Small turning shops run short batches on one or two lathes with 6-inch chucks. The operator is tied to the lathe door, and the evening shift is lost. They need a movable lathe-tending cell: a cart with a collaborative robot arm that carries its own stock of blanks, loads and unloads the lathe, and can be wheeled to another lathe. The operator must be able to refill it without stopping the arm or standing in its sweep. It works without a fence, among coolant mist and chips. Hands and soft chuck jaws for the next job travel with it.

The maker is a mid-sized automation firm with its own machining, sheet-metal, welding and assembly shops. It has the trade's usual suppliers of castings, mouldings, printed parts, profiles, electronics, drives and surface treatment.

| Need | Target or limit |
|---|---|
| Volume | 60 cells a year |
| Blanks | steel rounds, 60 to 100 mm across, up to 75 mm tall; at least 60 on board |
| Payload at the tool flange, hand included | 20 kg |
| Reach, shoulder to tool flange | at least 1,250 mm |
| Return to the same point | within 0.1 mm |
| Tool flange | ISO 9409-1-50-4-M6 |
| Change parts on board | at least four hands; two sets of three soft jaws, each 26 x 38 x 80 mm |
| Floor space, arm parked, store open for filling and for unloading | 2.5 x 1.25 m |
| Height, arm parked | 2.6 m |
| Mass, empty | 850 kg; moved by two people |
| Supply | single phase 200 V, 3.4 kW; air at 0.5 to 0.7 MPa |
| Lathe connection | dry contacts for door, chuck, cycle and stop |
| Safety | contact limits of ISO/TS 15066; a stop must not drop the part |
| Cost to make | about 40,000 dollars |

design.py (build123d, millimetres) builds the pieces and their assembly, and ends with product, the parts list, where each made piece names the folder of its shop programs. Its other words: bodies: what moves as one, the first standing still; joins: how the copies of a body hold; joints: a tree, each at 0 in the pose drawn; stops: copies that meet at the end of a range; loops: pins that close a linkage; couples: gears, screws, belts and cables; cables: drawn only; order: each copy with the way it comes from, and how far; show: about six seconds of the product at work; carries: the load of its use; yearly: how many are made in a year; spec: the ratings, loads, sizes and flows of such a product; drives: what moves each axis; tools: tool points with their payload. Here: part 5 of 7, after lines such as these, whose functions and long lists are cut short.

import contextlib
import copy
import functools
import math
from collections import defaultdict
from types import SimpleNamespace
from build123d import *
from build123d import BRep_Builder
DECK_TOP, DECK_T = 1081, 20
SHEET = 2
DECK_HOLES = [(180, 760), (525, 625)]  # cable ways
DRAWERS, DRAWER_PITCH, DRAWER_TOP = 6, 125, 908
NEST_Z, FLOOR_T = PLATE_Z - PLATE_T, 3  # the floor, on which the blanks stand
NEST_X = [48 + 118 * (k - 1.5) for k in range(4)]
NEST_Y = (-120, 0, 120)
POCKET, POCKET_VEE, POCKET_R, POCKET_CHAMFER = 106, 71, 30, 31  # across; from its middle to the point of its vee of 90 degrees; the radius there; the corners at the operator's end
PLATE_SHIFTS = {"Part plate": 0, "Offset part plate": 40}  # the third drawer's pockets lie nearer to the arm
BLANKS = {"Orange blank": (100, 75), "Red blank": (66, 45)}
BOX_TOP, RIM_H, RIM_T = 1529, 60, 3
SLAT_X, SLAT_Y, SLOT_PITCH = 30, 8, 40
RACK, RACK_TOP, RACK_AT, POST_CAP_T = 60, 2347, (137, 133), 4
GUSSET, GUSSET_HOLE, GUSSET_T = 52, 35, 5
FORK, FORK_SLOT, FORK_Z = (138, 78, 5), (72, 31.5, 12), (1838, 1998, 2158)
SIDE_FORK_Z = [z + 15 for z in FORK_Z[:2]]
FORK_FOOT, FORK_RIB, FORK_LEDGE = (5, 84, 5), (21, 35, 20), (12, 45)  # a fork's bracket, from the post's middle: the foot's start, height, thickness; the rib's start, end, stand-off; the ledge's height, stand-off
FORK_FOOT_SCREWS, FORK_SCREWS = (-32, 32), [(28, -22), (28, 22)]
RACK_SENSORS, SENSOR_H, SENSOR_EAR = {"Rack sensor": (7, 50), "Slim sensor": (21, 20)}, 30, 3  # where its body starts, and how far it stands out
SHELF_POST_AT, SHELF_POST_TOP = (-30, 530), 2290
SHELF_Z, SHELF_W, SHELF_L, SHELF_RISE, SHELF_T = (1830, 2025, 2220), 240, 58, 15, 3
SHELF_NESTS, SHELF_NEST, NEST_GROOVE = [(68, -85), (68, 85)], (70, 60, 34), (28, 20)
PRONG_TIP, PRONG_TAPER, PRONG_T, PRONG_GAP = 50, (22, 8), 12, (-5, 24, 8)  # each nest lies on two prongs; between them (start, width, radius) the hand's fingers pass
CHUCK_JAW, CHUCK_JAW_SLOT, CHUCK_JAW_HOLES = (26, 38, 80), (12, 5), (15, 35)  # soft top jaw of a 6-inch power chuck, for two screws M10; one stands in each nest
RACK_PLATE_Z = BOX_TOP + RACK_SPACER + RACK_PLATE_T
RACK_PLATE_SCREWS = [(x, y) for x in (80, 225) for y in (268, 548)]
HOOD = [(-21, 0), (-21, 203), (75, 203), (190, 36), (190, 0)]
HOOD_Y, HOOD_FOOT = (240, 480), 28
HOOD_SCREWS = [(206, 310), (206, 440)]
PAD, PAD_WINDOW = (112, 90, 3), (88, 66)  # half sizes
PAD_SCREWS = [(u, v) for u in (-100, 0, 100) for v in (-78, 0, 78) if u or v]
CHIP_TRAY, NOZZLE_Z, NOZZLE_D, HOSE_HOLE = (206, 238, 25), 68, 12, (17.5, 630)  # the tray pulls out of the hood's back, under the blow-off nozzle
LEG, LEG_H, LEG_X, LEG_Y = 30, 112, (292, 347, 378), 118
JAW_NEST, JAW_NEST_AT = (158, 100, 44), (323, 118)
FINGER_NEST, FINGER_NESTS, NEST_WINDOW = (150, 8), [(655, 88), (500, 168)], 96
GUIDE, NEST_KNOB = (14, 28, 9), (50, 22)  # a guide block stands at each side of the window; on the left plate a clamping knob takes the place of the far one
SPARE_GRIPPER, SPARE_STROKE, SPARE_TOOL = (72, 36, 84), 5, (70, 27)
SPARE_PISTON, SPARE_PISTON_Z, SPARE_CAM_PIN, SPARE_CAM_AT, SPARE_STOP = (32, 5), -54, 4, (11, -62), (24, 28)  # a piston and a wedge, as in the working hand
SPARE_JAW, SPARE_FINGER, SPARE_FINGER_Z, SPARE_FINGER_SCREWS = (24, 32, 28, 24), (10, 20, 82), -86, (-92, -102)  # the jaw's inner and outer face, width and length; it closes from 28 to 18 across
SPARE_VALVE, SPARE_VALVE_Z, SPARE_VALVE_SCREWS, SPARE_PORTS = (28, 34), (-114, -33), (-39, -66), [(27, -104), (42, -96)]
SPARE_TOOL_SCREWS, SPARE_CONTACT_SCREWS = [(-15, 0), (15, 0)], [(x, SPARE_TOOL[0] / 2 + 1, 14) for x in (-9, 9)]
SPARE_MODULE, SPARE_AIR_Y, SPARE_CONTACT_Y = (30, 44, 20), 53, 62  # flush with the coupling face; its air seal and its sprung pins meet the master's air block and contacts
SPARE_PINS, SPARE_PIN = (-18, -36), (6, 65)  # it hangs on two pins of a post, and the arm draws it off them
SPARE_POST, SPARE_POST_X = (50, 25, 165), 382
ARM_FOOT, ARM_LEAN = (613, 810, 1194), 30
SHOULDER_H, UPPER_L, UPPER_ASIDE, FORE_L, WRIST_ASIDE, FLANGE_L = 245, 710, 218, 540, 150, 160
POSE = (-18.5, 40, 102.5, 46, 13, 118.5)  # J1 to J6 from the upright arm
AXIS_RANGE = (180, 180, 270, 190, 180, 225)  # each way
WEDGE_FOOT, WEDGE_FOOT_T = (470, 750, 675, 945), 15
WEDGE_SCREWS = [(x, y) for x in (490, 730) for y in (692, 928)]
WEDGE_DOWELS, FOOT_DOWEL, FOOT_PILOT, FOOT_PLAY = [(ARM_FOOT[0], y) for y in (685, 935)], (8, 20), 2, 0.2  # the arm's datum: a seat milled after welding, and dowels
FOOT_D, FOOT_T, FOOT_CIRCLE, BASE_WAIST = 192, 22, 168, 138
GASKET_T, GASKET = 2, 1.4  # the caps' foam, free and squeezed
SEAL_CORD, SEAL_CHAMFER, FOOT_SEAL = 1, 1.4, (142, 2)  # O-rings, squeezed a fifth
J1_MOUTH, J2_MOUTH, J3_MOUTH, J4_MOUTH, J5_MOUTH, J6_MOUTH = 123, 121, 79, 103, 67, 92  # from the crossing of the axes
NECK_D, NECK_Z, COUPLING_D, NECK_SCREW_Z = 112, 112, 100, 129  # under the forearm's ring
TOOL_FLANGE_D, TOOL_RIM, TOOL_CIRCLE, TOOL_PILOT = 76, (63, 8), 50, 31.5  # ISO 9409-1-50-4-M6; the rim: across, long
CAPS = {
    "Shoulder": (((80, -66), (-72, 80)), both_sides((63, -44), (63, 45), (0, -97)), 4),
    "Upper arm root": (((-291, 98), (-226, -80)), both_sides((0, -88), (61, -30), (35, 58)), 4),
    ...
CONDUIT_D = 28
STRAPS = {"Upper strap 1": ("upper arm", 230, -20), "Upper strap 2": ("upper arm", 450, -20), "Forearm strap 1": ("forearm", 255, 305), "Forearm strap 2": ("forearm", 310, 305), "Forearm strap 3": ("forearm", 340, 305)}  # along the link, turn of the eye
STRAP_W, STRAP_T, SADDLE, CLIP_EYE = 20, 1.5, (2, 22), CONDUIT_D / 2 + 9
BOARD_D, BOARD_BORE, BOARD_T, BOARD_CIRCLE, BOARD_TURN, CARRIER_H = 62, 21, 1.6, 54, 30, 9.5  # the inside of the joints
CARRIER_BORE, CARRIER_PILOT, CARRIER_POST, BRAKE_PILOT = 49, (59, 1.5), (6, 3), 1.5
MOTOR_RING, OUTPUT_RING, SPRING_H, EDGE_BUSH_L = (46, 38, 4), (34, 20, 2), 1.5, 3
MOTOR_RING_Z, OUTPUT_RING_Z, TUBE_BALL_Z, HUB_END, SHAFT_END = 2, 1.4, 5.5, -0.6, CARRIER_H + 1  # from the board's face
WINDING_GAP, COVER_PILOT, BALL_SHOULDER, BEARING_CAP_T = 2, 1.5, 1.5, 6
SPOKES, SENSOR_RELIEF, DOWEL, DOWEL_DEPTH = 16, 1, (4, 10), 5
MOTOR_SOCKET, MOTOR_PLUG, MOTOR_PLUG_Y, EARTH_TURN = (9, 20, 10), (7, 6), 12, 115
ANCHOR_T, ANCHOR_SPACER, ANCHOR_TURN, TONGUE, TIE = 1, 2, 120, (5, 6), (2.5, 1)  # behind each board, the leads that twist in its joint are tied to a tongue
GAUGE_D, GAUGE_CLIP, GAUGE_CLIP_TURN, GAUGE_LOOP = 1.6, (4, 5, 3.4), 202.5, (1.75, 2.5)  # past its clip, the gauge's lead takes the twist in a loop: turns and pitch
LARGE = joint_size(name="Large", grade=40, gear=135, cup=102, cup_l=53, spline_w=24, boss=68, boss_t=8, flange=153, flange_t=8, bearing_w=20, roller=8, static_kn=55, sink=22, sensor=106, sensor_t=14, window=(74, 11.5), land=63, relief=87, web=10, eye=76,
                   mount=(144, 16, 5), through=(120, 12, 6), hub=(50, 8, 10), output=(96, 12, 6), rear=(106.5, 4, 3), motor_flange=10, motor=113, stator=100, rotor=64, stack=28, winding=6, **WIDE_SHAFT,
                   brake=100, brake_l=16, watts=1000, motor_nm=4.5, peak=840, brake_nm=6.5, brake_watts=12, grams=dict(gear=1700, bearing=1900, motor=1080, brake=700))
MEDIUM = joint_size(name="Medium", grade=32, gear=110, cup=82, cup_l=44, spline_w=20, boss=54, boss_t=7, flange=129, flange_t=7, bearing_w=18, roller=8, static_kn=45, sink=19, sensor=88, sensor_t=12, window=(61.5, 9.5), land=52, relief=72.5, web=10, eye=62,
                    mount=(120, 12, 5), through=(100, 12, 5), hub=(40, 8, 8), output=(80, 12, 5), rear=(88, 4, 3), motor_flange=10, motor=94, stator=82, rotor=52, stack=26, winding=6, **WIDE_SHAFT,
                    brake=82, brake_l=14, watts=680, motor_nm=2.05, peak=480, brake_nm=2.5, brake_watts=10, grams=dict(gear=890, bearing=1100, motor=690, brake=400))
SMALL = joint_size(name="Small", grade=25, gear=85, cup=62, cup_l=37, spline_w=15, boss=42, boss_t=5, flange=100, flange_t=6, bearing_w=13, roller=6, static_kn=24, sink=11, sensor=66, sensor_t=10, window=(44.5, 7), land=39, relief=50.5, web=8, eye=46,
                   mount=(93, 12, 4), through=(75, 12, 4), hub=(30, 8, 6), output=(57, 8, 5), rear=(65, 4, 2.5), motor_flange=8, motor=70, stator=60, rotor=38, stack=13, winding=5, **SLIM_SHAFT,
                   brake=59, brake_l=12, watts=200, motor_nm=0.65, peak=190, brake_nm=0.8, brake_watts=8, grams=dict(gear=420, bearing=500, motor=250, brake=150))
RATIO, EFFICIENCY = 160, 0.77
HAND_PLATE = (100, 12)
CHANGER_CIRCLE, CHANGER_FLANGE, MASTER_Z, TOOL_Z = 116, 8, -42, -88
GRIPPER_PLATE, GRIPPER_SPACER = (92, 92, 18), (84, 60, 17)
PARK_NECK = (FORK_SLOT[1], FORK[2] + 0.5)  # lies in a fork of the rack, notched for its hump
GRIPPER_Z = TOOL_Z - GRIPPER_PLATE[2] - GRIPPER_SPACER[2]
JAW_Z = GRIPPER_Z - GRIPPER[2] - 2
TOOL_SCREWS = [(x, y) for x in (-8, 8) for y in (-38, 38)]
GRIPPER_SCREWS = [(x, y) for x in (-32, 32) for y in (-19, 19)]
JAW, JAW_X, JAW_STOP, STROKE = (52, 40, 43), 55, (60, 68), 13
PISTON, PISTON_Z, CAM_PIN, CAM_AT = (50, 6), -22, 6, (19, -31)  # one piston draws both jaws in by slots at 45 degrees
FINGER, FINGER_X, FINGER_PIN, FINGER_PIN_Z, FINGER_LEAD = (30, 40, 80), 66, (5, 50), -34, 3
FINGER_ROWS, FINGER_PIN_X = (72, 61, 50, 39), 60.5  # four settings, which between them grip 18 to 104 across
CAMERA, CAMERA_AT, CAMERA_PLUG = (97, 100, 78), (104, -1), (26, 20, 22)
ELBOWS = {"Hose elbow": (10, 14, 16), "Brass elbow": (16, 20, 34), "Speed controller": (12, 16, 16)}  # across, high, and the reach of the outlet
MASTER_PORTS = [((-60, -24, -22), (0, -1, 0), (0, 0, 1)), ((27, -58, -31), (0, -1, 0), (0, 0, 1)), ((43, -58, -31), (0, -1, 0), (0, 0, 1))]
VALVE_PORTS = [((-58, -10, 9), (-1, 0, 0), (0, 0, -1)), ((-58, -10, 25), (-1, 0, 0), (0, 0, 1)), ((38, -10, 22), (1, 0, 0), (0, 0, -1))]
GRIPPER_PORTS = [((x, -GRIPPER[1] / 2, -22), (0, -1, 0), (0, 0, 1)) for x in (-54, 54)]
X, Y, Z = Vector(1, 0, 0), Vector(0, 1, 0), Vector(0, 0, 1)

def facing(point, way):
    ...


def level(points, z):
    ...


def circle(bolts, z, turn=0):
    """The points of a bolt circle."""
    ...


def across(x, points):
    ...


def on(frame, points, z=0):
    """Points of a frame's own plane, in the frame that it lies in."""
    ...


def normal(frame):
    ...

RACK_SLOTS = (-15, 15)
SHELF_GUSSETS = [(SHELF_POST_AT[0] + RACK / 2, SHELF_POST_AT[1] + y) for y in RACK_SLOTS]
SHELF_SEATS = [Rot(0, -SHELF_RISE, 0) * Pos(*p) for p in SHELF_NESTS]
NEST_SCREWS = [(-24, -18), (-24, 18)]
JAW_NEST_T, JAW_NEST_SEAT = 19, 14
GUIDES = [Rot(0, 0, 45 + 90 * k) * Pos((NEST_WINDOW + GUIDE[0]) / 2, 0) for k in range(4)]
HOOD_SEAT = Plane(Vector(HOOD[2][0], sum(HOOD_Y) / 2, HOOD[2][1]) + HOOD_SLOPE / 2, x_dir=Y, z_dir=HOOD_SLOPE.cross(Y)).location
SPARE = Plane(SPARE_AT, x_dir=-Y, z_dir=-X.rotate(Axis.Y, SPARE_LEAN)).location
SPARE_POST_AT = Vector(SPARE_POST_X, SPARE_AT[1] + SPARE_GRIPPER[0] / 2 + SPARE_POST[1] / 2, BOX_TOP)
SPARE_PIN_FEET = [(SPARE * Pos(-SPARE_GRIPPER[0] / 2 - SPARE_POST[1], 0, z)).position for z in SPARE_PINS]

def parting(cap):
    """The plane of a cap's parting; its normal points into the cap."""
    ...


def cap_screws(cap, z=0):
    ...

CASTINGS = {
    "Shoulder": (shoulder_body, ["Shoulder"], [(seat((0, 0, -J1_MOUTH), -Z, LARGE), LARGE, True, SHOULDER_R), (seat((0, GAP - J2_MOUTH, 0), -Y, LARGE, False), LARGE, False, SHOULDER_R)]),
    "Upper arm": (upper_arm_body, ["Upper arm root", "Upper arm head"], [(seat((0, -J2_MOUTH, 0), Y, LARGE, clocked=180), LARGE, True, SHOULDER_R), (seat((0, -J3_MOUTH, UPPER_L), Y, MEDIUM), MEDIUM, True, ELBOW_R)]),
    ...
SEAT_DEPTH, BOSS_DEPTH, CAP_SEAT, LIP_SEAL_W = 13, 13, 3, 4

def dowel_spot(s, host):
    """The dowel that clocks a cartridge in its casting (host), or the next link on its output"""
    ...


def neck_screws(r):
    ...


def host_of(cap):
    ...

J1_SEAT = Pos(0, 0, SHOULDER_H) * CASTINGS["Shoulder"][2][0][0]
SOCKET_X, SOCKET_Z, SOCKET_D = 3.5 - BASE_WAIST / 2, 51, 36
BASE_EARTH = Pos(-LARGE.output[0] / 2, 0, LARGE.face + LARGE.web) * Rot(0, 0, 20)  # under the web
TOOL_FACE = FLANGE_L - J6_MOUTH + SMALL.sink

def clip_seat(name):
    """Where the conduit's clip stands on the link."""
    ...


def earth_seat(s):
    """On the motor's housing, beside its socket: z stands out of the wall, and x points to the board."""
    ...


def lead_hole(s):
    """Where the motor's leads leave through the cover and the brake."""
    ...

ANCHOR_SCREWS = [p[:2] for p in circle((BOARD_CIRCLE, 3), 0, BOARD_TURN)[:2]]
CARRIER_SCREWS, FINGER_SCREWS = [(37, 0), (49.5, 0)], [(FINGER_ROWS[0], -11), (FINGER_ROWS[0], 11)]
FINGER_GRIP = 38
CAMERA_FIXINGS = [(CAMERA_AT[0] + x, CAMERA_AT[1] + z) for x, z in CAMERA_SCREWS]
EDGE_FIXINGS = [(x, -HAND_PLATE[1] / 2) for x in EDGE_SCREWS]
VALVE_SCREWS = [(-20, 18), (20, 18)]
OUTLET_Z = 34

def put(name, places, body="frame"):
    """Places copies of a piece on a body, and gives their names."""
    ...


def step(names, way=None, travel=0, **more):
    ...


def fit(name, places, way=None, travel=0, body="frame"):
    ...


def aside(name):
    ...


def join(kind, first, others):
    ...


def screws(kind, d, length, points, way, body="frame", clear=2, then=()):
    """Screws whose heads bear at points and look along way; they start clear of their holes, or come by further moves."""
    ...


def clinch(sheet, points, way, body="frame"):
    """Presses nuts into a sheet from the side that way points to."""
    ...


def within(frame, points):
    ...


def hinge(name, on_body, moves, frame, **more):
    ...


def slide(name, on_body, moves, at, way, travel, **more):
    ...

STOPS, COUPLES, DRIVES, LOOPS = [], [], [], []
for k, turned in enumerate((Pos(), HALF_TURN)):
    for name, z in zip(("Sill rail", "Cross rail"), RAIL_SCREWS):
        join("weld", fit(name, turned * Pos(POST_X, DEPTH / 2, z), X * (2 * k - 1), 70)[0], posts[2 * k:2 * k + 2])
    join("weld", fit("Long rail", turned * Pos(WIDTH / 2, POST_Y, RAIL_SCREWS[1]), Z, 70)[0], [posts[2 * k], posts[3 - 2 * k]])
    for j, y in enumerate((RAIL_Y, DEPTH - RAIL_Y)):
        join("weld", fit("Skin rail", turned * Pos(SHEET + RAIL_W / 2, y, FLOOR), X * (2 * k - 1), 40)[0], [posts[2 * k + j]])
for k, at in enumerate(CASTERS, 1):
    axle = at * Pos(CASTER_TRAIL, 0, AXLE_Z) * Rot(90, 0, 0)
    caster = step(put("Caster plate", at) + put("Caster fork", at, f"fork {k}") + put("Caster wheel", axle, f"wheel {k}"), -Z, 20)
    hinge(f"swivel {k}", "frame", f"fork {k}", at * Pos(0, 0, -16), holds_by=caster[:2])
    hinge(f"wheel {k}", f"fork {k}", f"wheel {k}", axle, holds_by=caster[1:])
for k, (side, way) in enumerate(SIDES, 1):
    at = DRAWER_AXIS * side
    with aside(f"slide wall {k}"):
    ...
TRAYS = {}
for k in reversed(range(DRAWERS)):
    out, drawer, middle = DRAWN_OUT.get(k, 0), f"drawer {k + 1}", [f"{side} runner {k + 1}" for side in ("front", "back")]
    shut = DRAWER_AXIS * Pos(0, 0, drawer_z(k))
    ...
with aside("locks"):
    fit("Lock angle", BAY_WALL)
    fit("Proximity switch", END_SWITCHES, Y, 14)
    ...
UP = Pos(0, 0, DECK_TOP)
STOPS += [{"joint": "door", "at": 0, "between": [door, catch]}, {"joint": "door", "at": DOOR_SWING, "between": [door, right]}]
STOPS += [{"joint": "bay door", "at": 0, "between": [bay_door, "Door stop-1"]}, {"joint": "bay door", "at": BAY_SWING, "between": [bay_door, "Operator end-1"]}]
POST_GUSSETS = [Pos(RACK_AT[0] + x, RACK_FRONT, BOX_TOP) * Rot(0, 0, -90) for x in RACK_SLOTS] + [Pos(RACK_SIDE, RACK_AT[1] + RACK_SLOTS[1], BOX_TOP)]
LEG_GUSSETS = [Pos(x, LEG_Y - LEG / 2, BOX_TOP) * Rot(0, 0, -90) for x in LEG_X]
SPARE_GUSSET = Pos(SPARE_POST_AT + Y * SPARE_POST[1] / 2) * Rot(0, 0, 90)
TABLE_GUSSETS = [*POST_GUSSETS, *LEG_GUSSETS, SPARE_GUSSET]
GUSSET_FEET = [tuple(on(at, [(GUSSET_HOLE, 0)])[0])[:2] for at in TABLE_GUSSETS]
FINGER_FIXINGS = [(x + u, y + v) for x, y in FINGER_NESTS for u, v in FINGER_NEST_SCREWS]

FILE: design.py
for x, y in sorted(GUSSET_FEET + FINGER_FIXINGS + RACK_PLATE_SCREWS, reverse=True):
    step(put("Slot nut", Pos(x, y, BOX_TOP)), path=[[(SLAT_X + RIM_T) / 2 - x, 0, 0], [0, 0, 20]])


def post_nuts(spots, top):
    """Slides nuts down a post's slots; spots: (point on the post's face, the face's normal)."""
    fit("Slot nut", [Plane(p, x_dir=Z, z_dir=way).location for p, way in spots], Z, top - min(Vector(p).Z for p, _ in spots) + 15)


def slot_screws(spots, grip):
    for p, way in spots:
        screws("Cap", 6, grip + 7, [Vector(p) + way * grip], way)


def gusset_spots(gussets):
    return [((at * Pos(0, 0, GUSSET_HOLE)).position, Plane(at).x_dir) for at in gussets]


FORKS = [Plane(Vector(*RACK_AT, z) + way * RACK / 2, x_dir=points_to, z_dir=way).location for way, points_to, levels in ((-Y, X, FORK_Z), (-X, Y, SIDE_FORK_Z)) for z in levels]
fork_spots = [(p, normal(at)) for at in FORKS for p in on(at, [(RACK_SLOTS[1], y) for y in FORK_FOOT_SCREWS])]
SENSED = {0: "Slim sensor", 1: "Rack sensor", 2: "Slim sensor", 4: "Rack sensor"}
SENSORS = {k: FORKS[k] * Pos(0, 0, FORK_RIB[2] + FORK[2]) for k in SENSED}
with aside("rack"):
    fit("Rack post", Pos(*RACK_AT, BOX_TOP))
    post_nuts(gusset_spots(POST_GUSSETS) + fork_spots, RACK_TOP)
    join("press", "Rack post-1", fit("Post cap", Pos(*RACK_AT, RACK_TOP), Z, 15))
    fit("Gusset", POST_GUSSETS, -Z, 60)
    slot_screws(gusset_spots(POST_GUSSETS), GUSSET_T)
    for k, at in enumerate(FORKS):  # each with its hump and its ledge below
        upright, out = Plane(at).y_dir.Z > 0, normal(at)
        fit("Front fork bracket" if upright else "Side fork bracket", at, out, 10)
        slot_screws(fork_spots[2 * k:2 * k + 2], FORK_FOOT[2])
        fit("Hand fork", at * Pos(0, 0, FORK_RIB[2]) * (Pos() if upright else Pos(0, 0, FORK[2]) * Rot(180, 0, 0)), out, 30)
        if k in SENSED:
            fit(SENSED[k], SENSORS[k], out, 30)
        screws("Cap", 5, 16, on(at, FORK_SCREWS, FORK_RIB[2] + FORK[2] + SENSOR_EAR * (k in SENSED)), out)
step(["@rack"], Z, 20)
with aside("jaw stand"):
    fit("Jaw nest", Pos(*JAW_NEST_AT, BOX_TOP + LEG_H))
    fit("Nest leg", [Pos(x, LEG_Y, BOX_TOP) for x in LEG_X], -Z, 10)
    screws("Cap", 8, 30, [(x, LEG_Y, BOX_TOP + LEG_H + JAW_NEST_SEAT) for x in LEG_X], Z)
    fit("Slot nut", [Plane(p, x_dir=Z, z_dir=way).location for p, way in gusset_spots(LEG_GUSSETS)], -Z, GUSSET)
    fit("Gusset", LEG_GUSSETS, -Y, 10)
    slot_screws(gusset_spots(LEG_GUSSETS), GUSSET_T)
step(["@jaw stand"], Z, 20)
with aside("spare stand"):
    stand = fit("Spare stand", Pos(SPARE_POST_AT))[0]
    pins = fit("Spare pin", [facing(p, -Y) for p in SPARE_PIN_FEET], -Y, SPARE_POST[1] + 5)
    join("press", stand, pins)
    fit("Gusset", SPARE_GUSSET, Y, 10)
    screws("Cap", 6, 16, within(SPARE_GUSSET, [(GUSSET_T, 0, GUSSET_HOLE)]), Y)
step(["@spare stand"], Z, 20)
for at, foot in zip(TABLE_GUSSETS, GUSSET_FEET):
    screws("Cap", 6, 12, level([foot], BOX_TOP + GUSSET_T), Z, clear=30, then=[Plane(at).x_dir * 15])
fit("Finger nest", [Pos(x, y, BOX_TOP) for x, y in FINGER_NESTS], Z, 10)
nest_top = BOX_TOP + FINGER_NEST[1]
screws("Cap", 6, 16, level(FINGER_FIXINGS[:-1], nest_top), Z)
fit("Nest knob", Pos(*FINGER_FIXINGS[-1], nest_top), Z, 18)
guides = [Pos(*nest, nest_top) * at for nest, sides in zip(FINGER_NESTS, (GUIDES, GUIDES[1:])) for at in sides]
fit("Nest guide", guides, Z, 10)
screws("Cap", 4, 16, [at.position + Z * GUIDE[2] for at in guides], Z)
rearward, upward = normal(SPARE), Plane(SPARE).y_dir
SPARE_ELBOWS = [SPARE * Plane(p, x_dir=Z, z_dir=X).location for p in across(SPARE_VALVE[0] / 2, SPARE_PORTS)]
with aside("spare hand"):
    jaws = [put("Spare jaw", SPARE * Rot(0, 0, 180 * k), f"spare jaw {k + 1}")[0] for k in (0, 1)]
    spare, piston = step(put("Spare gripper", SPARE) + put("Spare piston", SPARE, "spare piston") + jaws)[:2]
    slide("spare grip", "frame", "spare piston", (SPARE * Pos(0, 0, SPARE_PISTON_Z + SPARE_PISTON[1] / 2)).position, rearward, [0, SPARE_STROKE])
    STOPS += [{"joint": "spare grip", "at": end, "between": [piston, spare]} for end in (0, SPARE_STROKE)]
    DRIVES.append({"joint": "spare grip", "by": [spare, piston], "rated": 440, "peak": 480, "speed": 100})
    for k in (0, 1):
        at, body = SPARE * Rot(0, 0, 180 * k), f"spare jaw {k + 1}"
        fit("Spare finger", at, -rearward, 30, body)
        screws("Cap", 4, 16, within(at, [(SPARE_JAW[1], 0, z) for z in SPARE_FINGER_SCREWS]), Plane(at).x_dir, body)
        slide(body, "frame", body, (at * Pos(SPARE_STOP[0], 0, 7.5 - SPARE_GRIPPER[2])).position, -Plane(at).x_dir, [0, SPARE_STROKE])
        STOPS += [{"joint": body, "at": end, "between": [jaws[k], spare]} for end in (0, SPARE_STROKE)]
        pin = at * Pos(SPARE_CAM_AT[0], 0, SPARE_CAM_AT[1])
        LOOPS.append({"between": ["spare piston", body], "type": "slot", "at": list(pin.position), "axis": list(upward), "along": list((Plane(at).x_dir + rearward).normalized())})
    fit("Spare valve", SPARE, upward, 10)
    screws("Cap", 4, 40, within(SPARE, [(0, SPARE_GRIPPER[1] / 2 + SPARE_VALVE[1], z) for z in SPARE_VALVE_SCREWS]), upward)
    for at in SPARE_ELBOWS:
        fit("Hose elbow", at, normal(at), 20)
    fit("Spare changer side", SPARE, rearward, 40)
    screws("Cap", 5, 10, on(SPARE, SPARE_TOOL_SCREWS, 2.5), rearward, clear=26)
    fit("Spare contacts", SPARE, upward, 10)
    screws("Cap", 3, 12, within(SPARE * Pos(0, 4), SPARE_CONTACT_SCREWS), upward, clear=SPARE_MODULE[1])
step(["@spare hand"], path=[[0, SPARE_POST[1] - SPARE_PIN[1] - 2, 0], [0, 0, 200]])
join("rests", spare, pins)
fit("Rack spacer", [Pos(x, y, BOX_TOP) for x, y in RACK_PLATE_SCREWS], Z, 10)
PLATE_UP = Pos(0, 0, RACK_PLATE_Z)
fit("Rack plate", PLATE_UP, Z, 10)
screws("Sunk", 6, 45, level(RACK_PLATE_SCREWS, RACK_PLATE_Z), Z)
NOZZLE = PLATE_UP * Plane((HOOD[0][0], sum(HOOD_Y) / 2, NOZZLE_Z), x_dir=Y, z_dir=-X).location
with aside("hood"):
    hood, pad = fit("Hood", PLATE_UP)[0], PLATE_UP * HOOD_SEAT
    clinch(hood, on(pad, PAD_SCREWS, -SHEET), -normal(pad))
    hood_back = fit("Hood back", PLATE_UP, -X, 10)[0]
    cheeks = fit("Hood cheek", PLATE_UP * Pos(0, HOOD_Y[0]), -Y, 10) + fit("Hood cheek", PLATE_UP * Pos(0, HOOD_Y[1] + SHEET), Y, 10)
    join("weld", hood, [hood_back, *cheeks])
    join("weld", hood_back, cheeks)
    fit("Blow nozzle", NOZZLE, -X, 30)
    fit("Nozzle nut", NOZZLE * facing((0, 0, -SHEET), -Z), X, 30)
    fit("Hood pad", pad, normal(pad), 10)
    fit("Hood frame", pad * Pos(0, 0, PAD[2]), normal(pad), 10)
    screws("Button", 5, 10, on(pad, PAD_SCREWS, PAD[2] + SHEET), normal(pad))
step(["@hood"], Z, 20)
screws("Cap", 6, 12, level(HOOD_SCREWS, RACK_PLATE_Z + SHEET), Z)
with aside("chip tray"):
    chip_tray, pull = fit("Chip tray", PLATE_UP * Pos(HOOD[0][0] + CHIP_TRAY[0] / 2, sum(HOOD_Y) / 2))[0], Vector(HOOD[0][0], sum(HOOD_Y) / 2, RACK_PLATE_Z + CHIP_TRAY[2] / 2 + 1)
    fit("Tray knob", facing(pull, -X), -X, 10)
    screws("Button", 5, 8, [pull + X * SHEET], X)
step(["@chip tray"], -X, CHIP_TRAY[0] + 10)
join("rests", chip_tray, ["Rack plate-1"])
shelf_gussets = [PLATE_UP * Pos(*p) for p in SHELF_GUSSETS]
shelves = [Pos(SHELF_POST_AT[0] + RACK / 2, SHELF_POST_AT[1], z) for z in SHELF_Z]
shelf_spots = [((at * Pos(0, y, -32)).position, X) for at in shelves for y in RACK_SLOTS]
with aside("shelves"):
    fit("Shelf post", PLATE_UP * Pos(*SHELF_POST_AT))
    post_nuts(gusset_spots(shelf_gussets) + shelf_spots, SHELF_POST_TOP)
    join("press", "Shelf post-1", fit("Post cap", Pos(*SHELF_POST_AT, SHELF_POST_TOP), Z, 15))
    fit("Gusset", shelf_gussets, X, 10)
    slot_screws(gusset_spots(shelf_gussets), GUSSET_T)
    fit("Shelf", shelves, X, 10)
    slot_screws(shelf_spots, SHELF_T)
    nests = [at * seat_at for at in shelves for seat_at in SHELF_SEATS]
    fit("Shelf fork", nests, normal(nests[0]), 10)
    SHELF_NEST_COPIES = fit("Shelf nest", [at * Pos(0, 0, PRONG_T) for at in nests], normal(nests[0]), 10)
    screws("Cap", 5, 25, [p for at in nests for p in on(at, NEST_SCREWS, -SHELF_T)], -normal(nests[0]))
step(["@shelves"], Y, 300)
JAW_SEATS = [at * Pos((CHUCK_JAW[0] - NEST_GROOVE[0]) / 2, 0, PRONG_T + SHELF_NEST[2] - NEST_GROOVE[1]) for at in nests]
screws("Cap", 6, 16, [(x + GUSSET_HOLE, y, RACK_PLATE_Z + GUSSET_T) for x, y in SHELF_GUSSETS], Z)

# ---------------------------------------------------------------- the arm's links
FOOT_FRAME = Pos(*ARM_FOOT) * Rot(0, ARM_LEAN, 0)


def link_frames(angles):
    shoulder = FOOT_FRAME * Rot(0, 0, angles[0]) * Pos(0, 0, SHOULDER_H)
    upper_arm = shoulder * Rot(0, angles[1], 0)
    elbow = upper_arm * Pos(0, 0, UPPER_L) * Rot(0, angles[2], 0)
    forearm = elbow * Rot(0, 0, angles[3]) * Pos(0, 0, FORE_L)
    wrist = forearm * Rot(0, angles[4], 0) * Pos(0, -WRIST_ASIDE, 0)
    return shoulder, upper_arm, elbow, forearm, wrist, wrist * Rot(0, 0, angles[5]) * Pos(0, 0, FLANGE_L)


SHOULDER, UPPER_ARM, ELBOW, FOREARM, WRIST, FLANGE = link_frames(POSE)
HAND = FLANGE * Rot(180, 0, 0)
LINKS = {"Shoulder": SHOULDER, "Upper arm": UPPER_ARM, "Elbow": ELBOW, "Forearm": FOREARM, "Wrist": WRIST}


def mouth_frame(link, k):
    return LINKS[link] * CASTINGS[link][2][k][0]


J4_OUTPUT = FOREARM * Pos(0, 0, J4_MOUTH - SMALL.sink - FORE_L)
J6_OUTPUT = FLANGE * Pos(0, 0, -TOOL_FACE)
# Each axis: size, the body that houses the cartridge and its frame there, the body on the output and its frame, degrees a second.
AXES = {
    "J1": (LARGE, "shoulder", mouth_frame("Shoulder", 0), "frame", FOOT_FRAME * J1_SEAT, 80),
    "J2": (LARGE, "upper arm", mouth_frame("Upper arm", 0), "shoulder", mouth_frame("Shoulder", 1), 80),
    "J3": (MEDIUM, "upper arm", mouth_frame("Upper arm", 1), "elbow", mouth_frame("Elbow", 1), 120),
    "J4": (SMALL, "elbow", mouth_frame("Elbow", 0), "forearm", J4_OUTPUT, 112),
    "J5": (SMALL, "forearm", mouth_frame("Forearm", 0), "wrist", mouth_frame("Wrist", 1), 90),
    "J6": (SMALL, "wrist", mouth_frame("Wrist", 0), "hand", J6_OUTPUT, 112),
}
SHAFT_KIND = {"Large": "Wide", "Medium": "Wide", "Small": "Slim"}
CHAIN = ["frame", "shoulder", "upper arm", "elbow", "forearm", "wrist", "hand"]
AXIS_WAYS = [normal(SHOULDER), Plane(UPPER_ARM).y_dir, Plane(ELBOW).y_dir, normal(FOREARM), Plane(WRIST).y_dir, normal(FLANGE)]


def arm_earth(at, body):
    """A lug under a screw of its own; the metal is masked here."""
    for name, z in (("Arm earth washer", 0), ("Arm earth lug", 0.4)):
        fit(name, at * Pos(0, 0, z), normal(at), 8, body)
    screws("Cap", 3, 6, [(at * Pos(0, 0, 1.2)).position], normal(at), body)


def anchor_frame(axis):
    s, _, at = AXES[axis][:3]
    return at * Pos(0, 0, s.board_z - BOARD_T - ANCHOR_SPACER) * Rot(0, 0, ANCHOR_TURN)


ANCHORS = {}


def cartridge(axis):
    """Builds one joint on the bench: motor, brake, gear, bearing, sensor, encoders and board."""
    s, host, at, output, out_at, speed = AXES[axis]
    up, rotor_body, part = normal(at), f"{axis} rotor", lambda name: f"{s.name} {name}"
    shared, over = lambda name: f"{SHAFT_KIND[s.name]} {name}", Rot(180, 0, 0)
    bearing = lambda z, way: step(put(part("shaft bearing outer"), at * Pos(0, 0, z), host) + put(part("shaft bearing inner"), at * Pos(0, 0, z), rotor_body), way, 70)
    with aside(axis + " rotor"):
        shaft = fit(part("motor shaft"), at, body=rotor_body)[0]
        rotor = fit(part("rotor"), at, -up, 70, rotor_body)
    with aside(axis + " cap"):
        cap = fit(shared("bearing cap"), at * Pos(0, 0, s.gear_z), body=host)[0]
        join("press", cap, fit(shared("cap seal"), at * Pos(0, 0, s.gear_z + BEARING_CAP_T - 1 - s.cap_seal[2]), up, 8, host))
    with aside(axis + " output"):
        sensor = fit(part("torque sensor"), out_at, body=output)[0]
        join("glue", sensor, fit("Joint dowel", out_at * Pos(dowel_spot(s, False)) * Pos(0, 0, -DOWEL_DEPTH), up, 8, output))
        join("glue", sensor, fit(part("strain gauge"), out_at, up, 5, output) + fit("Gauge clip", out_at * Rot(0, 0, GAUGE_CLIP_TURN) * Pos(s.hub[0] / 2, 0, s.gauge_z), up, 5, output))
        step(put(part("output bearing inner"), out_at, output) + put(part("output bearing outer"), at, host), -up, 30)
        flexspline = fit(part("flexspline"), out_at, -up, 10, output)
        join("press", flexspline[0], fit(shared("tip seal"), out_at * Pos(0, 0, s.seal_z + s.tip_seal[2]) * over, -up, 60, output))  # first: it does not pass between the screws' heads
        screws("Cap", s.hub[2], 5 * ((s.gauge_z - s.seal_z) // 5), within(out_at, circle(s.hub, s.seal_z)), -up, output)
        tube = fit(part("cable tube"), out_at, -up, 110, output)
        join("glue", sensor, tube + fit(part("edge bush"), out_at * Pos(0, 0, s.gauge_z), up, 6, output))
    with aside(axis + " encoder hub"):
        hub = fit(shared("encoder hub"), at * Pos(0, 0, s.board_z), body=rotor_body)
        join("glue", hub[0], fit(part("motor encoder ring"), at, -up, 10, rotor_body))
    with aside(axis + " tube hub"):
        tube_hub = fit(shared("tube hub"), out_at * Pos(0, 0, s.board_z), body=output)
        tube_ball = step(put(shared("tube bearing inner"), out_at * Pos(0, 0, s.board_z + TUBE_BALL_Z), output) + put(shared("tube bearing outer"), at * Pos(0, 0, s.board_z + TUBE_BALL_Z), rotor_body), up, 8)
        join("press", tube_hub[0], tube_ball[:1])
        join("glue", tube_hub[0], fit(part("output encoder ring"), out_at, -up, 10, output) + fit(part("edge bush"), out_at * Pos(0, 0, s.board_z + HUB_END) * over, -up, 6, output))
    with aside(axis):
        housing = fit(part("motor housing"), at, body=host)[0]
        front = bearing(s.ball_z, up)
        step([f"@{axis} cap"], up, 10)
        screws("Cap", s.cap[2], 10, within(at, circle(s.cap, s.gear_z + BEARING_CAP_T - 1, 45)), up, host)
        stator = fit(part("stator"), at, -up, 60, host)
        step([f"@{axis} rotor"], -up, 120)
        rear = bearing(s.rear_z, -up)
        fit(part("wave spring"), at * Pos(0, 0, s.rear_z - SPRING_H), -up, 30, host)
        cover = fit(part("motor cover"), at, -up, 40, host)[0]
        brake = step(put(part("brake body"), at, host) + put(part("brake disc"), at, rotor_body), -up, 30)
        screws("Cap", s.rear[2], 12, within(at, circle(s.rear, s.brake_z - 2, 45)), -up, host)
        join("glue", cover, fit("Motor socket", at * Pos(*lead_hole(s)[0], s.brake_z), -up, 20, host))
        arm_earth(at * earth_seat(s), host)
        step([f"@{axis} encoder hub"], -up, 15)
        wave = fit(part("wave generator"), at, up, 60, rotor_body)
        join("snap", shaft, fit(part("circlip"), at, up, 35, rotor_body))  # sprung open to go on
        fit(part("circular spline"), at, up, 55, host)
        fit(part("gear housing"), at, up, 35, host)
        step([f"@{axis} output"], up, 170)
        screws("Cap", s.through[2], 5 * round((s.bearing_top - s.gear_z + s.motor_flange - 1) / 5), within(at, circle(s.through, s.bearing_top)), up, host)
        fit("Board carrier", at * Pos(0, 0, s.carrier_z), -up, 15, host)
        step([f"@{axis} tube hub"], -up, 15)  # a gauge on the carrier's posts sets the ring's height while the compound cures
        fit("Joint board", at * Pos(0, 0, s.board_z - BOARD_T), -up, 10, host)
        screws("Cap", 2.5, 16, within(at, circle((BOARD_CIRCLE, 3), s.board_z - BOARD_T, BOARD_TURN)[:1]), -up, host)
        anchor = anchor_frame(axis)
        fit("Anchor spacer", [anchor * Pos(p) for p in ANCHOR_SCREWS], -up, 10, host)
        ANCHORS[axis] = fit(shared("lead anchor"), anchor, -up, 10, host)
        screws("Cap", 2.5, 20, on(anchor, ANCHOR_SCREWS, -ANCHOR_T), -up, host)
    join("glue", housing, stator)
    join("glue", tube[0], tube_hub)
    join("glue", shaft, rotor + hub)
    join("press", shaft, [front[1], rear[1], brake[1], *wave])
    k = int(axis[1]) - 1
    sign = round(up.dot(AXIS_WAYS[k])) * (1 if host == CHAIN[k] else -1)  # of the output's turn in the cartridge
    first = {"after": {"J6": 180 - POSE[5]}} if axis == "J5" else {}  # to fold right back, the hand first turns its camera away from the forearm
    # The range is the arm's own; on the cell the controller's zones keep it clear of the cabinet, the rack and the operator's end.
    hinge(axis, CHAIN[k], CHAIN[k + 1], facing((at * Pos(0, 0, s.flange_t + s.bearing_w / 2)).position, AXIS_WAYS[k]), range=[-AXIS_RANGE[k] - POSE[k], AXIS_RANGE[k] - POSE[k]], **first)
    hinge(rotor_body, host, rotor_body, at * Pos(0, 0, s.stack_z - s.stack / 2))
    COUPLES.append({"follows": rotor_body, "drive": axis, "ratio": -RATIO * sign, "between": wave + flexspline, "unit": True})
    DRIVES.append({"joint": axis, "by": stator + rotor, "rated": int(s.motor_nm * RATIO * EFFICIENCY), "peak": s.peak, "speed": speed, "brake": True})

def house(axis):
    """Screws a cartridge into its casting."""
    s, host, at = AXES[axis][:3]
    join("glue", f"{host.capitalize()}-1", fit("Joint dowel", at * Pos(dowel_spot(s, True)) * Pos(0, 0, -DOWEL_DEPTH), normal(at), s.sink + 8, host))
    fit(f"{s.name} mouth seal", at * Pos(0, 0, -0.4 * SEAL_CORD), normal(at), s.sink + 3, host)
    step(["@" + axis], normal(at), s.sink - s.board_z + 10)
    screws("Cap", s.mount[2], 12 if s is SMALL else 16, within(at, circle(s.mount, s.flange_t, 180 / s.mount[1])), normal(at), host)


def carry(axis, name, place, web=None):
    """Screws the next link, with its lip seal, to a cartridge's output."""
    s, _, _, body, at = AXES[axis][:5]
    web = web or s.web
    with aside(name):
        link = fit(name, place, body=body)[0]
        join("press", link, fit(f"{s.name} lip seal", at, -normal(at), 10, body))
    step(["@" + name], normal(at), 30)
    screws("Cap", s.output[2], {SMALL.web: 16, 22: 30}.get(web, 20), within(at, circle(s.output, s.face + web, 180 / s.output[1])), normal(at), body)
    return link


for axis in AXES:
    cartridge(axis)
STRAP_FRAMES = {name: (UPPER_ARM * Pos(0, -UPPER_ASIDE, z) if link == "upper arm" else FOREARM * Pos(0, 0, z - FORE_L)) * Rot(0, 0, angle) for name, (link, z, angle) in STRAPS.items()}
SOCKET = FOOT_FRAME * facing((SOCKET_X, 0, SOCKET_Z), -X)
with aside("arm"):
    links = {"upper arm": fit("Upper arm", UPPER_ARM, body="upper arm")[0]}
    house("J2")
    house("J3")
    carry("J2", "Shoulder", SHOULDER)
    house("J1")
    foot_ring = fit("Base ring", FOOT_FRAME, -normal(FOOT_FRAME), 40)
    join("glue", carry("J1", "Arm base", FOOT_FRAME), foot_ring)
    arm_earth(FOOT_FRAME * J1_SEAT * BASE_EARTH, "frame")
    fit("Base socket", SOCKET, normal(SOCKET), 12)
    carry("J3", "Elbow", ELBOW)
    house("J4")
    carry("J4", "Forearm coupling", J4_OUTPUT, 12)
    links["forearm"] = fit("Forearm", FOREARM, normal(FOREARM), 30, "forearm")[0]
    for at in neck_screws(NECK_D / 2 - 0.1):
        at = FOREARM * Pos(0, 0, -FORE_L) * at
        screws("Sunk", 5, 16, [at.position], normal(at), "forearm")
    for angle in (0, 180):  # on a peelable silicone, which seals the neck's screws
        at = FOREARM * Pos(0, 0, -FORE_L) * Rot(0, 0, angle)
        join("glue", links["forearm"], fit("Forearm ring half", at, Plane(at).x_dir, 70, "forearm"))
    house("J5")
    carry("J5", "Wrist", WRIST)
    house("J6")
    join("glue", carry("J6", "Tool flange", J6_OUTPUT, 22), fit("Flange ring", FLANGE * Pos(0, 0, -FLANGE_L), normal(FLANGE), 70, "hand"))
    join("press", "Tool flange-1", fit("Flange plug", FLANGE * Pos(0, 0, -8), normal(FLANGE), 22, "hand"))
    for axis, anchor in ANCHORS.items():  # once the harness is threaded
        join("tie", step(put(axis + " cable tie", anchor_frame(axis), AXES[axis][1]), in_place="tied")[0], anchor)
    for cap, (_, _, d) in CAPS.items():
        link = LINKS[host_of(cap)]
        at, body = link * parting(cap).location, host_of(cap).lower()
        fit(cap + " gasket", at, normal(at), 110, body)
        fit(cap + " cap", link, normal(at), 90, body)
        screws("Cap", d, 12, within(link, cap_screws(cap, GASKET + CAP_SEAT)), normal(at), body)

with aside("wedge"):
    foot = fit("Wedge foot", UP)
    cheeks = fit("Wedge cheek", [Pos(ARM_FOOT[0], ARM_FOOT[1] + y, DECK_TOP + WEDGE_FOOT_T) for y in (-95, 0, 95)], Z, 10)
    for plate in foot + fit("Wedge plate", FOOT_FRAME, Z, 10):
        join("weld", plate, cheeks)
for name, (x, y) in zip(("Foot dowel", "Foot diamond pin"), WEDGE_DOWELS):
    join("press", "Deck-1", fit(name, Pos(x, y, DECK_TOP - FOOT_DOWEL[1] / 2) * Rot(0, 0, 90), Z, 14))
step(["@wedge"], Z, 20)
screws("Cap", 10, 30, level(WEDGE_SCREWS, DECK_TOP + WEDGE_FOOT_T), Z)
join("press", "Wedge plate-1", fit("Foot diamond pin", FOOT_FRAME * Pos(0, FOOT_CIRCLE / 2, -FOOT_DOWEL[1] / 2) * Rot(0, 0, 90), normal(FOOT_FRAME), 14))
fit("Foot seal", FOOT_FRAME * Pos(0, 0, 0.4 * FOOT_SEAL[1]), normal(FOOT_FRAME), 10)
step(["@arm"], normal(FOOT_FRAME), 30)
for point in within(FOOT_FRAME, circle((FOOT_CIRCLE, 4), FOOT_T, 45)):
    screws("Cap", 10, 40, [point], normal(FOOT_FRAME), clear=1, then=[(point - (FOOT_FRAME * Pos(0, 0, FOOT_T)).position) * 1.5])

# ---------------------------------------------------------------- the hand
up, right_way, back = normal(HAND), Plane(HAND).x_dir, Plane(HAND).y_dir
edge = HAND_PLATE[0] / 2
VALVE_FRAME = HAND * Pos(0, -edge - SHEET)


def elbows(names, frame, ports, body):
    """Screws an elbow into each port, and gives each outlet as a point of a hose that leaves it."""
    outlets = []
    for name, (point, way, toward) in zip(names, ports):
        at, (side, high, reach) = frame * Plane(point, x_dir=toward, z_dir=way).location, ELBOWS[name]
        fit(name, at, normal(at), 10, body)
        outlets.append((body, (at * Pos(reach, 0, high - side / 2)).position, Plane(at).x_dir))
    return outlets


with aside("hand plate"):
    join("press", fit("Hand plate", HAND, body="hand")[0], fit("Flange pin", HAND * Pos(TOOL_CIRCLE / 2, 0, -HAND_PLATE[1]), -up, 20, "hand"))
    fit("Camera bracket", HAND * Pos(0, edge), back, 10, "hand")
    screws("Cap", 5, 12, within(HAND, [(x, edge + 5, z) for x, z in EDGE_FIXINGS]), back, "hand")
    fit("Camera", HAND * Pos(CAMERA_AT[0], 0, CAMERA_AT[1]), -back, 10, "hand")
    screws("Cap", 5, 12, within(HAND, [(x, edge + 5, z) for x, z in CAMERA_FIXINGS]), back, "hand")
    fit("Valve bracket", HAND * Pos(0, -edge), -back, 10, "hand")
    screws("Button", 5, 10, within(HAND, [(x, -edge - SHEET, z) for x, z in EDGE_FIXINGS]), -back, "hand")
    step(put("Hand valve", VALVE_FRAME, "hand") + put("Valve lid", VALVE_FRAME, "hand"), -back, 30)
    screws("Button", 5, 10, within(HAND, [(x, -edge, z) for x, z in VALVE_SCREWS]), back, "hand")
step(["@hand plate"], -up, 60)
screws("Cap", 6, 16, within(HAND, circle((TOOL_CIRCLE, 4), 6.5 - HAND_PLATE[1], 45)), -up, "hand", 60)
changer = step(put("Changer master", HAND, "hand") + put("Changer tool side", HAND, "tool") + put("Changer contacts", HAND, "hand") + put("Changer plug", HAND, "tool"), -up, 40)[:2]
screws("Cap", 6, 20, within(HAND, circle((CHANGER_CIRCLE, 4), -HAND_PLATE[1] - CHANGER_FLANGE, 45)), -up, "hand", 70)
slide("changer", "hand", "tool", (HAND * Pos(0, 0, MASTER_Z - 4)).position, -up, [0, 40], comes_out=True, holds_by=changer)
STOPS.append({"joint": "changer", "at": 0, "between": changer})
GRIPPER_FRAME = HAND * Pos(0, 0, GRIPPER_Z)
with aside("gripper"):
    jaws = [put("Gripper jaw", GRIPPER_FRAME * Rot(0, 0, 180 * k), f"jaw {k + 1}")[0] for k in (0, 1)]
    gripper, piston = step(put("Gripper body", GRIPPER_FRAME, "tool") + put("Gripper piston", GRIPPER_FRAME, "piston") + jaws)[:2]
    slide("grip", "tool", "piston", (GRIPPER_FRAME * Pos(0, 0, PISTON_Z + PISTON[1] / 2)).position, up, [0, STROKE])
    STOPS += [{"joint": "grip", "at": end, "between": [piston, gripper]} for end in (0, STROKE)]
    DRIVES.append({"joint": "grip", "by": [gripper, piston], "rated": 1080, "peak": 1170, "speed": 130})
    fit("Gripper spacer", GRIPPER_FRAME * Pos(0, 0, GRIPPER_SPACER[2]), up, 10, "tool")
    fit("Gripper plate", HAND * Pos(0, 0, TOOL_Z), up, 10, "tool")
    screws("Cap", 6, 35, within(HAND, level(GRIPPER_SCREWS, TOOL_Z - PARK_NECK[1] - 6.5)), up, "tool")
    for k in (0, 1):
        at, body = HAND * Rot(0, 0, 180 * k) * Pos(0, 0, JAW_Z), f"jaw {k + 1}"
        fit("Jaw carrier", at, -up, 10, body)
        screws("Cap", 6, 30, within(at, level(CARRIER_SCREWS, -20)), -up, body, 30)
        finger = fit("Finger", at * Pos(0, 0, -JAW[2]), -up, 10, body)[0]
        screws("Cap", 6, 50, within(at, level(FINGER_SCREWS, -JAW[2] - FINGER_GRIP)), -up, body, FINGER[2] - FINGER_GRIP)
        join("press", finger, fit("Finger pin", at * facing((FINGER_PIN_X, -FINGER_PIN[1] / 2, FINGER_PIN_Z - JAW[2]), Y), back, FINGER_PIN[1], body))
        slide(body, "tool", body, (at * Pos(JAW_X, 0, 14)).position, -Plane(at).x_dir, [0, STROKE])
        STOPS += [{"joint": body, "at": end, "between": [jaws[k], gripper]} for end in (0, STROKE)]
        pin = at * Pos(CAM_AT[0], 0, CAM_AT[1] + GRIPPER_Z - JAW_Z)
        LOOPS.append({"between": ["piston", body], "type": "slot", "at": list(pin.position), "axis": list(back), "along": list((Plane(at).x_dir + up).normalized())})
step(["@gripper"], -up, 30)
screws("Cap", 6, 30, within(HAND, level(TOOL_SCREWS, TOOL_Z - GRIPPER_PLATE[2])), -up, "tool", 90)
MASTER_OUTLETS = elbows(["Brass elbow", "Hose elbow", "Hose elbow"], HAND, MASTER_PORTS, "hand")
VALVE_OUTLETS = elbows(["Hose elbow"] * 3, VALVE_FRAME, VALVE_PORTS, "hand")
GRIPPER_OUTLETS = elbows(["Speed controller"] * 2, GRIPPER_FRAME, GRIPPER_PORTS, "tool")
for name, at in STRAP_FRAMES.items():
    link = STRAPS[name][0]
    clip = fit("Conduit clip", at * clip_seat(name), Plane(at).x_dir, 30, link)[0]
    join("tie", step(put(name, at, link), in_place="wound")[0], [links[link], clip])  # a hook-and-loop strap closes on itself

# ---------------------------------------------------------------- the work
PICK, LATHE_WAY, LATHE_FAR = (NEST_X[-1], NEST_Y[-1]), Z.rotate(Axis.X, -30).rotate(Axis.Z, -45), 700  # the blank that goes to the lathe
PICK_BACK = 2
PICK_AT = TRAYS[5] * Pos(*(p - PICK_BACK for p in PICK), NEST_Z)
fit("Orange blank", PICK_AT, Z, 20, "workpiece")
# The blank lies loose and the fingers carry it
slide("workpiece", "drawer 6", "workpiece", PICK_AT.position, LATHE_WAY, [0, LATHE_FAR], loose=True)
RED_X = NEST_X[0] + PLATE_SHIFTS["Offset part plate"] + POCKET_VEE - math.ceil(BLANKS["Red blank"][0] / math.sqrt(2))  # in the vee
for name, k, spots in (("Orange blank", 5, [(x, y) for x in NEST_X for y in NEST_Y if (x, y) != PICK]), ("Red blank", 2, [(RED_X, y) for y in NEST_Y])):
    for blank in fit(name, [TRAYS[k] * Pos(x, y, NEST_Z) for x, y in spots], Z, 45, f"drawer {k + 1}"):
        join("rests", blank, [f"Tray floor-{DRAWERS - k}"])
for jaw, nest in zip(fit("Chuck jaw", JAW_SEATS, normal(JAW_SEATS[0]), 25), SHELF_NEST_COPIES):
    join("rests", jaw, [nest])

# ================================================================ cables and hoses
CABLES = []
RUBBER, GREY, AIR, EARTH = "black rubber", "grey rubber", "#20242c plastic", "#9db52a plastic"


def spots(body, frame, *points):
    return [(body, p) for p in within(frame, points)]


def rounded(d, corners):
    """The way of a lead along straight runs between (body, corner), each corner rounded."""
    points = [Vector(p) for _, p in corners]
    ways = [(b - a).normalized() for a, b in zip(points, points[1:])]
    through = [(corners[0][0], points[0], ways[0])]
    for (body, _), p, a, b in zip(corners[1:], points[1:], ways, ways[1:]):
        reach = 3.1 * d * math.tan(math.radians(a.get_angle(b) / 2))
        through += [(body, p - a * reach, a), (body, p + b * reach, b)] if reach > 0.5 else [(body, p, a)]
    through.append((corners[-1][0], points[-1], ways[-1]))
    return [row for k, row in enumerate(through) if k == 0 or (row[1] - through[k - 1][1]).dot(row[2]) > 0.3]


def lay(d, finish, corners):
    hang(d, finish, rounded(d, corners))


def hang(d, finish, through):
    CABLES.append({"d": d, "finish": finish, "through": [[body, [round(c, 2) for c in p], [round(c, 3) for c in Vector(way).normalized()]] for body, p, way in through]})


def wire(d, finish, *points):
    lay(d, finish, [("frame", p) for p in points])


def abreast(corners, across_by, up_by):
    """The corners of one lead of a bundle, which lies beside the bundle's middle."""
    points = [p for _, p in corners]
    ways = [(b - a).normalized() for a, b in zip(points, points[1:])]
    side, moved = Y * across_by + Y.cross(ways[0]) * up_by, []
    for (body, p), a, b in zip(corners, [ways[0], *ways], [*ways, ways[-1]]):
        middle = (a + b).normalized()
        moved.append((body, p + side - a * (side.dot(middle) / a.dot(middle))))
        side -= middle * (2 * side.dot(middle))
    return moved


# ---------------------------------------------------------------- inside the arm: one bundle from the socket through the hollow shafts to the last board
BEHIND = {"J1": 26, "J2": 16, "J3": 36, "J4": 28, "J5": 13, "J6": 19}  # where the bundle crosses behind each board
PLUGS = {"bus in": (25, 355), "bus out": (25, 187), "gauge": (25, 233), "brake": (24, 297)}  # on the board: radius, angle
SLOTS = {"J1": (0, -4.8), "J2": (4.3, 2.3), "J3": (-4.3, 2.3), "J4": (4.6, -3.3), "J5": (1.8, -1.2), "J6": (-1.8, -1.2), "bus": (0, 2.1)}
BUS_D, OVER_ANCHOR = 4, 11


def behind(axis, x, y, z=None):
    s, host, at = AXES[axis][:3]
    return spots(host, at, (x, y, s.board_z - BOARD_T - (BEHIND[axis] if z is None else z)))


def plug(axis, name, z=None):
    return behind(axis, *tuple((X * PLUGS[name][0]).rotate(Axis.Z, PLUGS[name][1]))[:2], z)


def shaft_way(axis):
    s, host, at, output, out_at = AXES[axis][:5]
    return spots(host, at, (0, 0, s.board_z + 12)) + spots(output, out_at, (0, 0, s.face - 8))


def gauge_loop(axis):
    """The gauge's lead from its foil, through its clip and round the bundle."""
    s, _, _, output, at = AXES[axis][:5]
    (turns, pitch), r, z = GAUGE_LOOP, s.hub[0] / 2, s.gauge_z + GAUGE_CLIP[2] - GAUGE_D
    rows = [(-67.5, (s.eye - 5) / 2, s.gauge_z + 0.4 + GAUGE_D / 2, (-0.3, 1, 0)), (0, r, z, Y)] + [(90 * k, r, z + pitch * k / 4, Y) for k in range(1, round(4 * turns) + 1)]
    frames = [(at * Rot(0, 0, GAUGE_CLIP_TURN + angle) * Pos(radius, 0, high), way) for angle, radius, high, way in rows]
    return [(output, frame.position, (frame * Pos(way)).position - frame.position) for frame, way in frames]


# For each axis: the bundle's corners on the way to it, up to the one behind its board, and those that follow in its shaft.
TRUNK = {
    "J1": (spots("frame", FOOT_FRAME, (SOCKET_X + 9, 0, SOCKET_Z), (0, 0, SOCKET_Z)) + shaft_way("J1")[::-1], []),
    "J2": (behind("J1", 0, 72) + spots("shoulder", SHOULDER, (0, -72, 0)) + shaft_way("J2")[::-1], []),
    "J3": (behind("J2", 0, 50) + spots("upper arm", UPPER_ARM, (0, -240, 150), (0, -UPPER_ASIDE, UPPER_L / 2)) + behind("J3", 0, 110), shaft_way("J3")),
    "J4": (spots("elbow", ELBOW, (0, -46, 0)) + behind("J4", 0, -38), shaft_way("J4")),
    "J5": (spots("forearm", FOREARM, (0, 0, -170), (0, 36, -75)) + behind("J5", 0, 50, 11), shaft_way("J5")),
    "J6": (spots("wrist", WRIST, (0, 46, 0)) + behind("J6", 0, -36), []),
}
BUNDLE, HUB, TIED = [], {}, {}
for axis, (before, after) in TRUNK.items():
    HUB[axis] = len(BUNDLE) + len(before)
    BUNDLE += before + behind(axis, 0, 0) + after
bus, bus_start = abreast(BUNDLE, *SLOTS["bus"]), (0, [])
for axis, (s, host, at, output, out_at, *_) in AXES.items():
    outward, hole = axis in ("J1", "J2"), lead_hole(s)[0][1]
    reach, side = HUB[axis] + outward, hole + MOTOR_PLUG_Y
    lay(s.lead, "orange plastic", abreast(BUNDLE, *SLOTS[axis])[:reach] + behind(axis, 0, side) + spots(host, at, (0, side, s.brake_z - MOTOR_SOCKET[2] - MOTOR_PLUG[1])))
    lay(s.lead, "orange plastic", spots(host, at, (0, hole, s.brake_z), (0, hole, s.stack_z - s.stack - s.winding)))
    lug, z = (earth_seat(s) * Pos(9, 0, 1.9)).position, s.brake_z - 6
    lay(1.6, EARTH, spots(host, at, tuple(lug), (lug.X, lug.Y, z), (-MOTOR_SOCKET[0] / 2, hole + 14, z)))
    lay(BUS_D, GREY, bus_start[1] + bus[bus_start[0]:reach] + plug(axis, "bus in") + plug(axis, "bus in", 1))
    bus_start = HUB[axis] + outward, plug(axis, "bus out", 1) + plug(axis, "bus out")
    rim, edge = (X * (BOARD_D / 2 + 2)).rotate(Axis.Z, PLUGS["brake"][1]), (X * (s.tube[1] / 2 - 1)).rotate(Axis.Z, PLUGS["gauge"][1])
    *loop, (_, end, way) = gauge_loop(axis)
    z = Plane(out_at).to_local_coords(end).Z
    hang(GAUGE_D, "white plastic", loop + rounded(GAUGE_D, [(output, end), (output, end + way * 8)] + spots(output, out_at, (edge.X, edge.Y, z), (edge.X, edge.Y, s.face - 8))
         + behind(axis, edge.X, edge.Y, -12) + behind(axis, edge.X, edge.Y, OVER_ANCHOR) + plug(axis, "gauge", OVER_ANCHOR) + plug(axis, "gauge", 2)))
    riders = [(name, AXES[name][0].lead) for name in AXES if HUB[name] > HUB[axis] - outward] + [("bus", BUS_D)] * (axis != "J6")
    leads = [(abreast(BUNDLE, *SLOTS[name])[HUB[axis] + 1 - 2 * outward][1], d) for name, d in riders] + [(behind(axis, edge.X, edge.Y)[0][1], GAUGE_D)]
    TIED[axis] = [(*tuple(Plane(anchor_frame(axis)).to_local_coords(p))[:2], d) for p, d in leads]
    lay(1.5, "red plastic", plug(axis, "brake", 2) + plug(axis, "brake", 7) + behind(axis, rim.X, rim.Y, 7) + spots(host, at, (rim.X, rim.Y, s.carrier_z + CARRIER_PILOT[1] + 0.5 if s.brake > BOARD_D + 4 else s.brake_z - 2)))
base_lug = FOOT_FRAME * J1_SEAT * BASE_EARTH
lay(2, EARTH, spots("frame", base_lug, (9, 0, 1.9), (22, 0, 1.9)) + spots("frame", FOOT_FRAME, (-27, -12, SOCKET_Z + 8), (SOCKET_X + 9, -12, SOCKET_Z + 8)))

# ---------------------------------------------------------------- outside the arm: the corrugated conduit, and the hand's leads
def eye(name):
    at = STRAP_FRAMES[name] * clip_seat(name)
    return [(STRAPS[name][0], p, normal(at)) for p in within(at, [(CLIP_EYE, 0, z) for z in (-STRAP_W / 2, STRAP_W / 2)])]


def at_hand(*rows, body="hand"):
    return [(body, within(HAND, [p])[0], within(HAND, [way])[0] - HAND.position) for p, way in rows]


# Its loops allow for the work at the drawers, the lathe, the table and the rack, which the controller's zones bound; the first, behind the box, pays out as J1 turns
# It is drawn as one cable, without the leads and hoses that it holds
OUTLET, SLACK_R = Vector(*DECK_HOLES[1], DECK_TOP + OUTLET_Z), 3.1 * CONDUIT_D
hang(CONDUIT_D, RUBBER, [
    ("frame", OUTLET - X * 30, -X), ("frame", OUTLET - X * 60, -X), ("frame", OUTLET + Vector(-60 - SLACK_R, 10, SLACK_R), Z), ("frame", OUTLET + Vector(-60, 10, 2 * SLACK_R), X), ("frame", OUTLET + Vector(100, 0, SLACK_R), (1, 0, -1.3)),
    ("frame", (790, 615, 1120), (1, -0.1, 0.2)), ("shoulder", (880, 590, 1235), (0, -0.1, 1)), ("upper arm", (845, 540, 1375), (0, -0.3, 1)),
    *eye("Upper strap 1"), ("upper arm", (1000, 490, 1440), (1, -0.2, 0.1)), *eye("Upper strap 2"),
    ("upper arm", (1170, 400, 1495), (0, -0.5, -0.9)), ("upper arm", (1110, 365, 1355), (-0.5, 0.1, -0.9)), ("elbow", (1090, 470, 1290), (0.1, 1, -0.1)), ("forearm", (1185, 590, 1405), (0.6, 0.3, 0.7)), ("forearm", (1275, 630, 1470), (1, 0.1, 0.1)),
    *eye("Forearm strap 1"), *eye("Forearm strap 2"), *eye("Forearm strap 3"), ("forearm", (1345, 615, 1150), (-0.1, 0.1, -1)), ("wrist", (1280, 605, 1055), (-1, -0.3, -0.1)),
    *at_hand(((-95, 45, 65), (-0.4, -0.8, -0.4)), ((-70, 0, -14), (0.2, 0, -1)))])
into = lambda outlet: [(*outlet[:2], -outlet[2])]
hang(4, AIR, at_hand(((-84, -12, MASTER_Z + 15), (-1, 0, 0)), ((-100, -34, -34), (0, -1, -0.2)), ((-80, -60, -28), (0.8, -0.3, 0.5))) + into(VALVE_OUTLETS[0]))
hang(4, AIR, VALVE_OUTLETS[1:2] + at_hand(((-63.5, -49, 55), (0.25, 1, 0)), ((-60, -36, 41), (0, 0, -1))) + into(MASTER_OUTLETS[0]))
hang(4, AIR, MASTER_OUTLETS[1:2] + at_hand(((27, -67, 2), (0, 0, 1))))
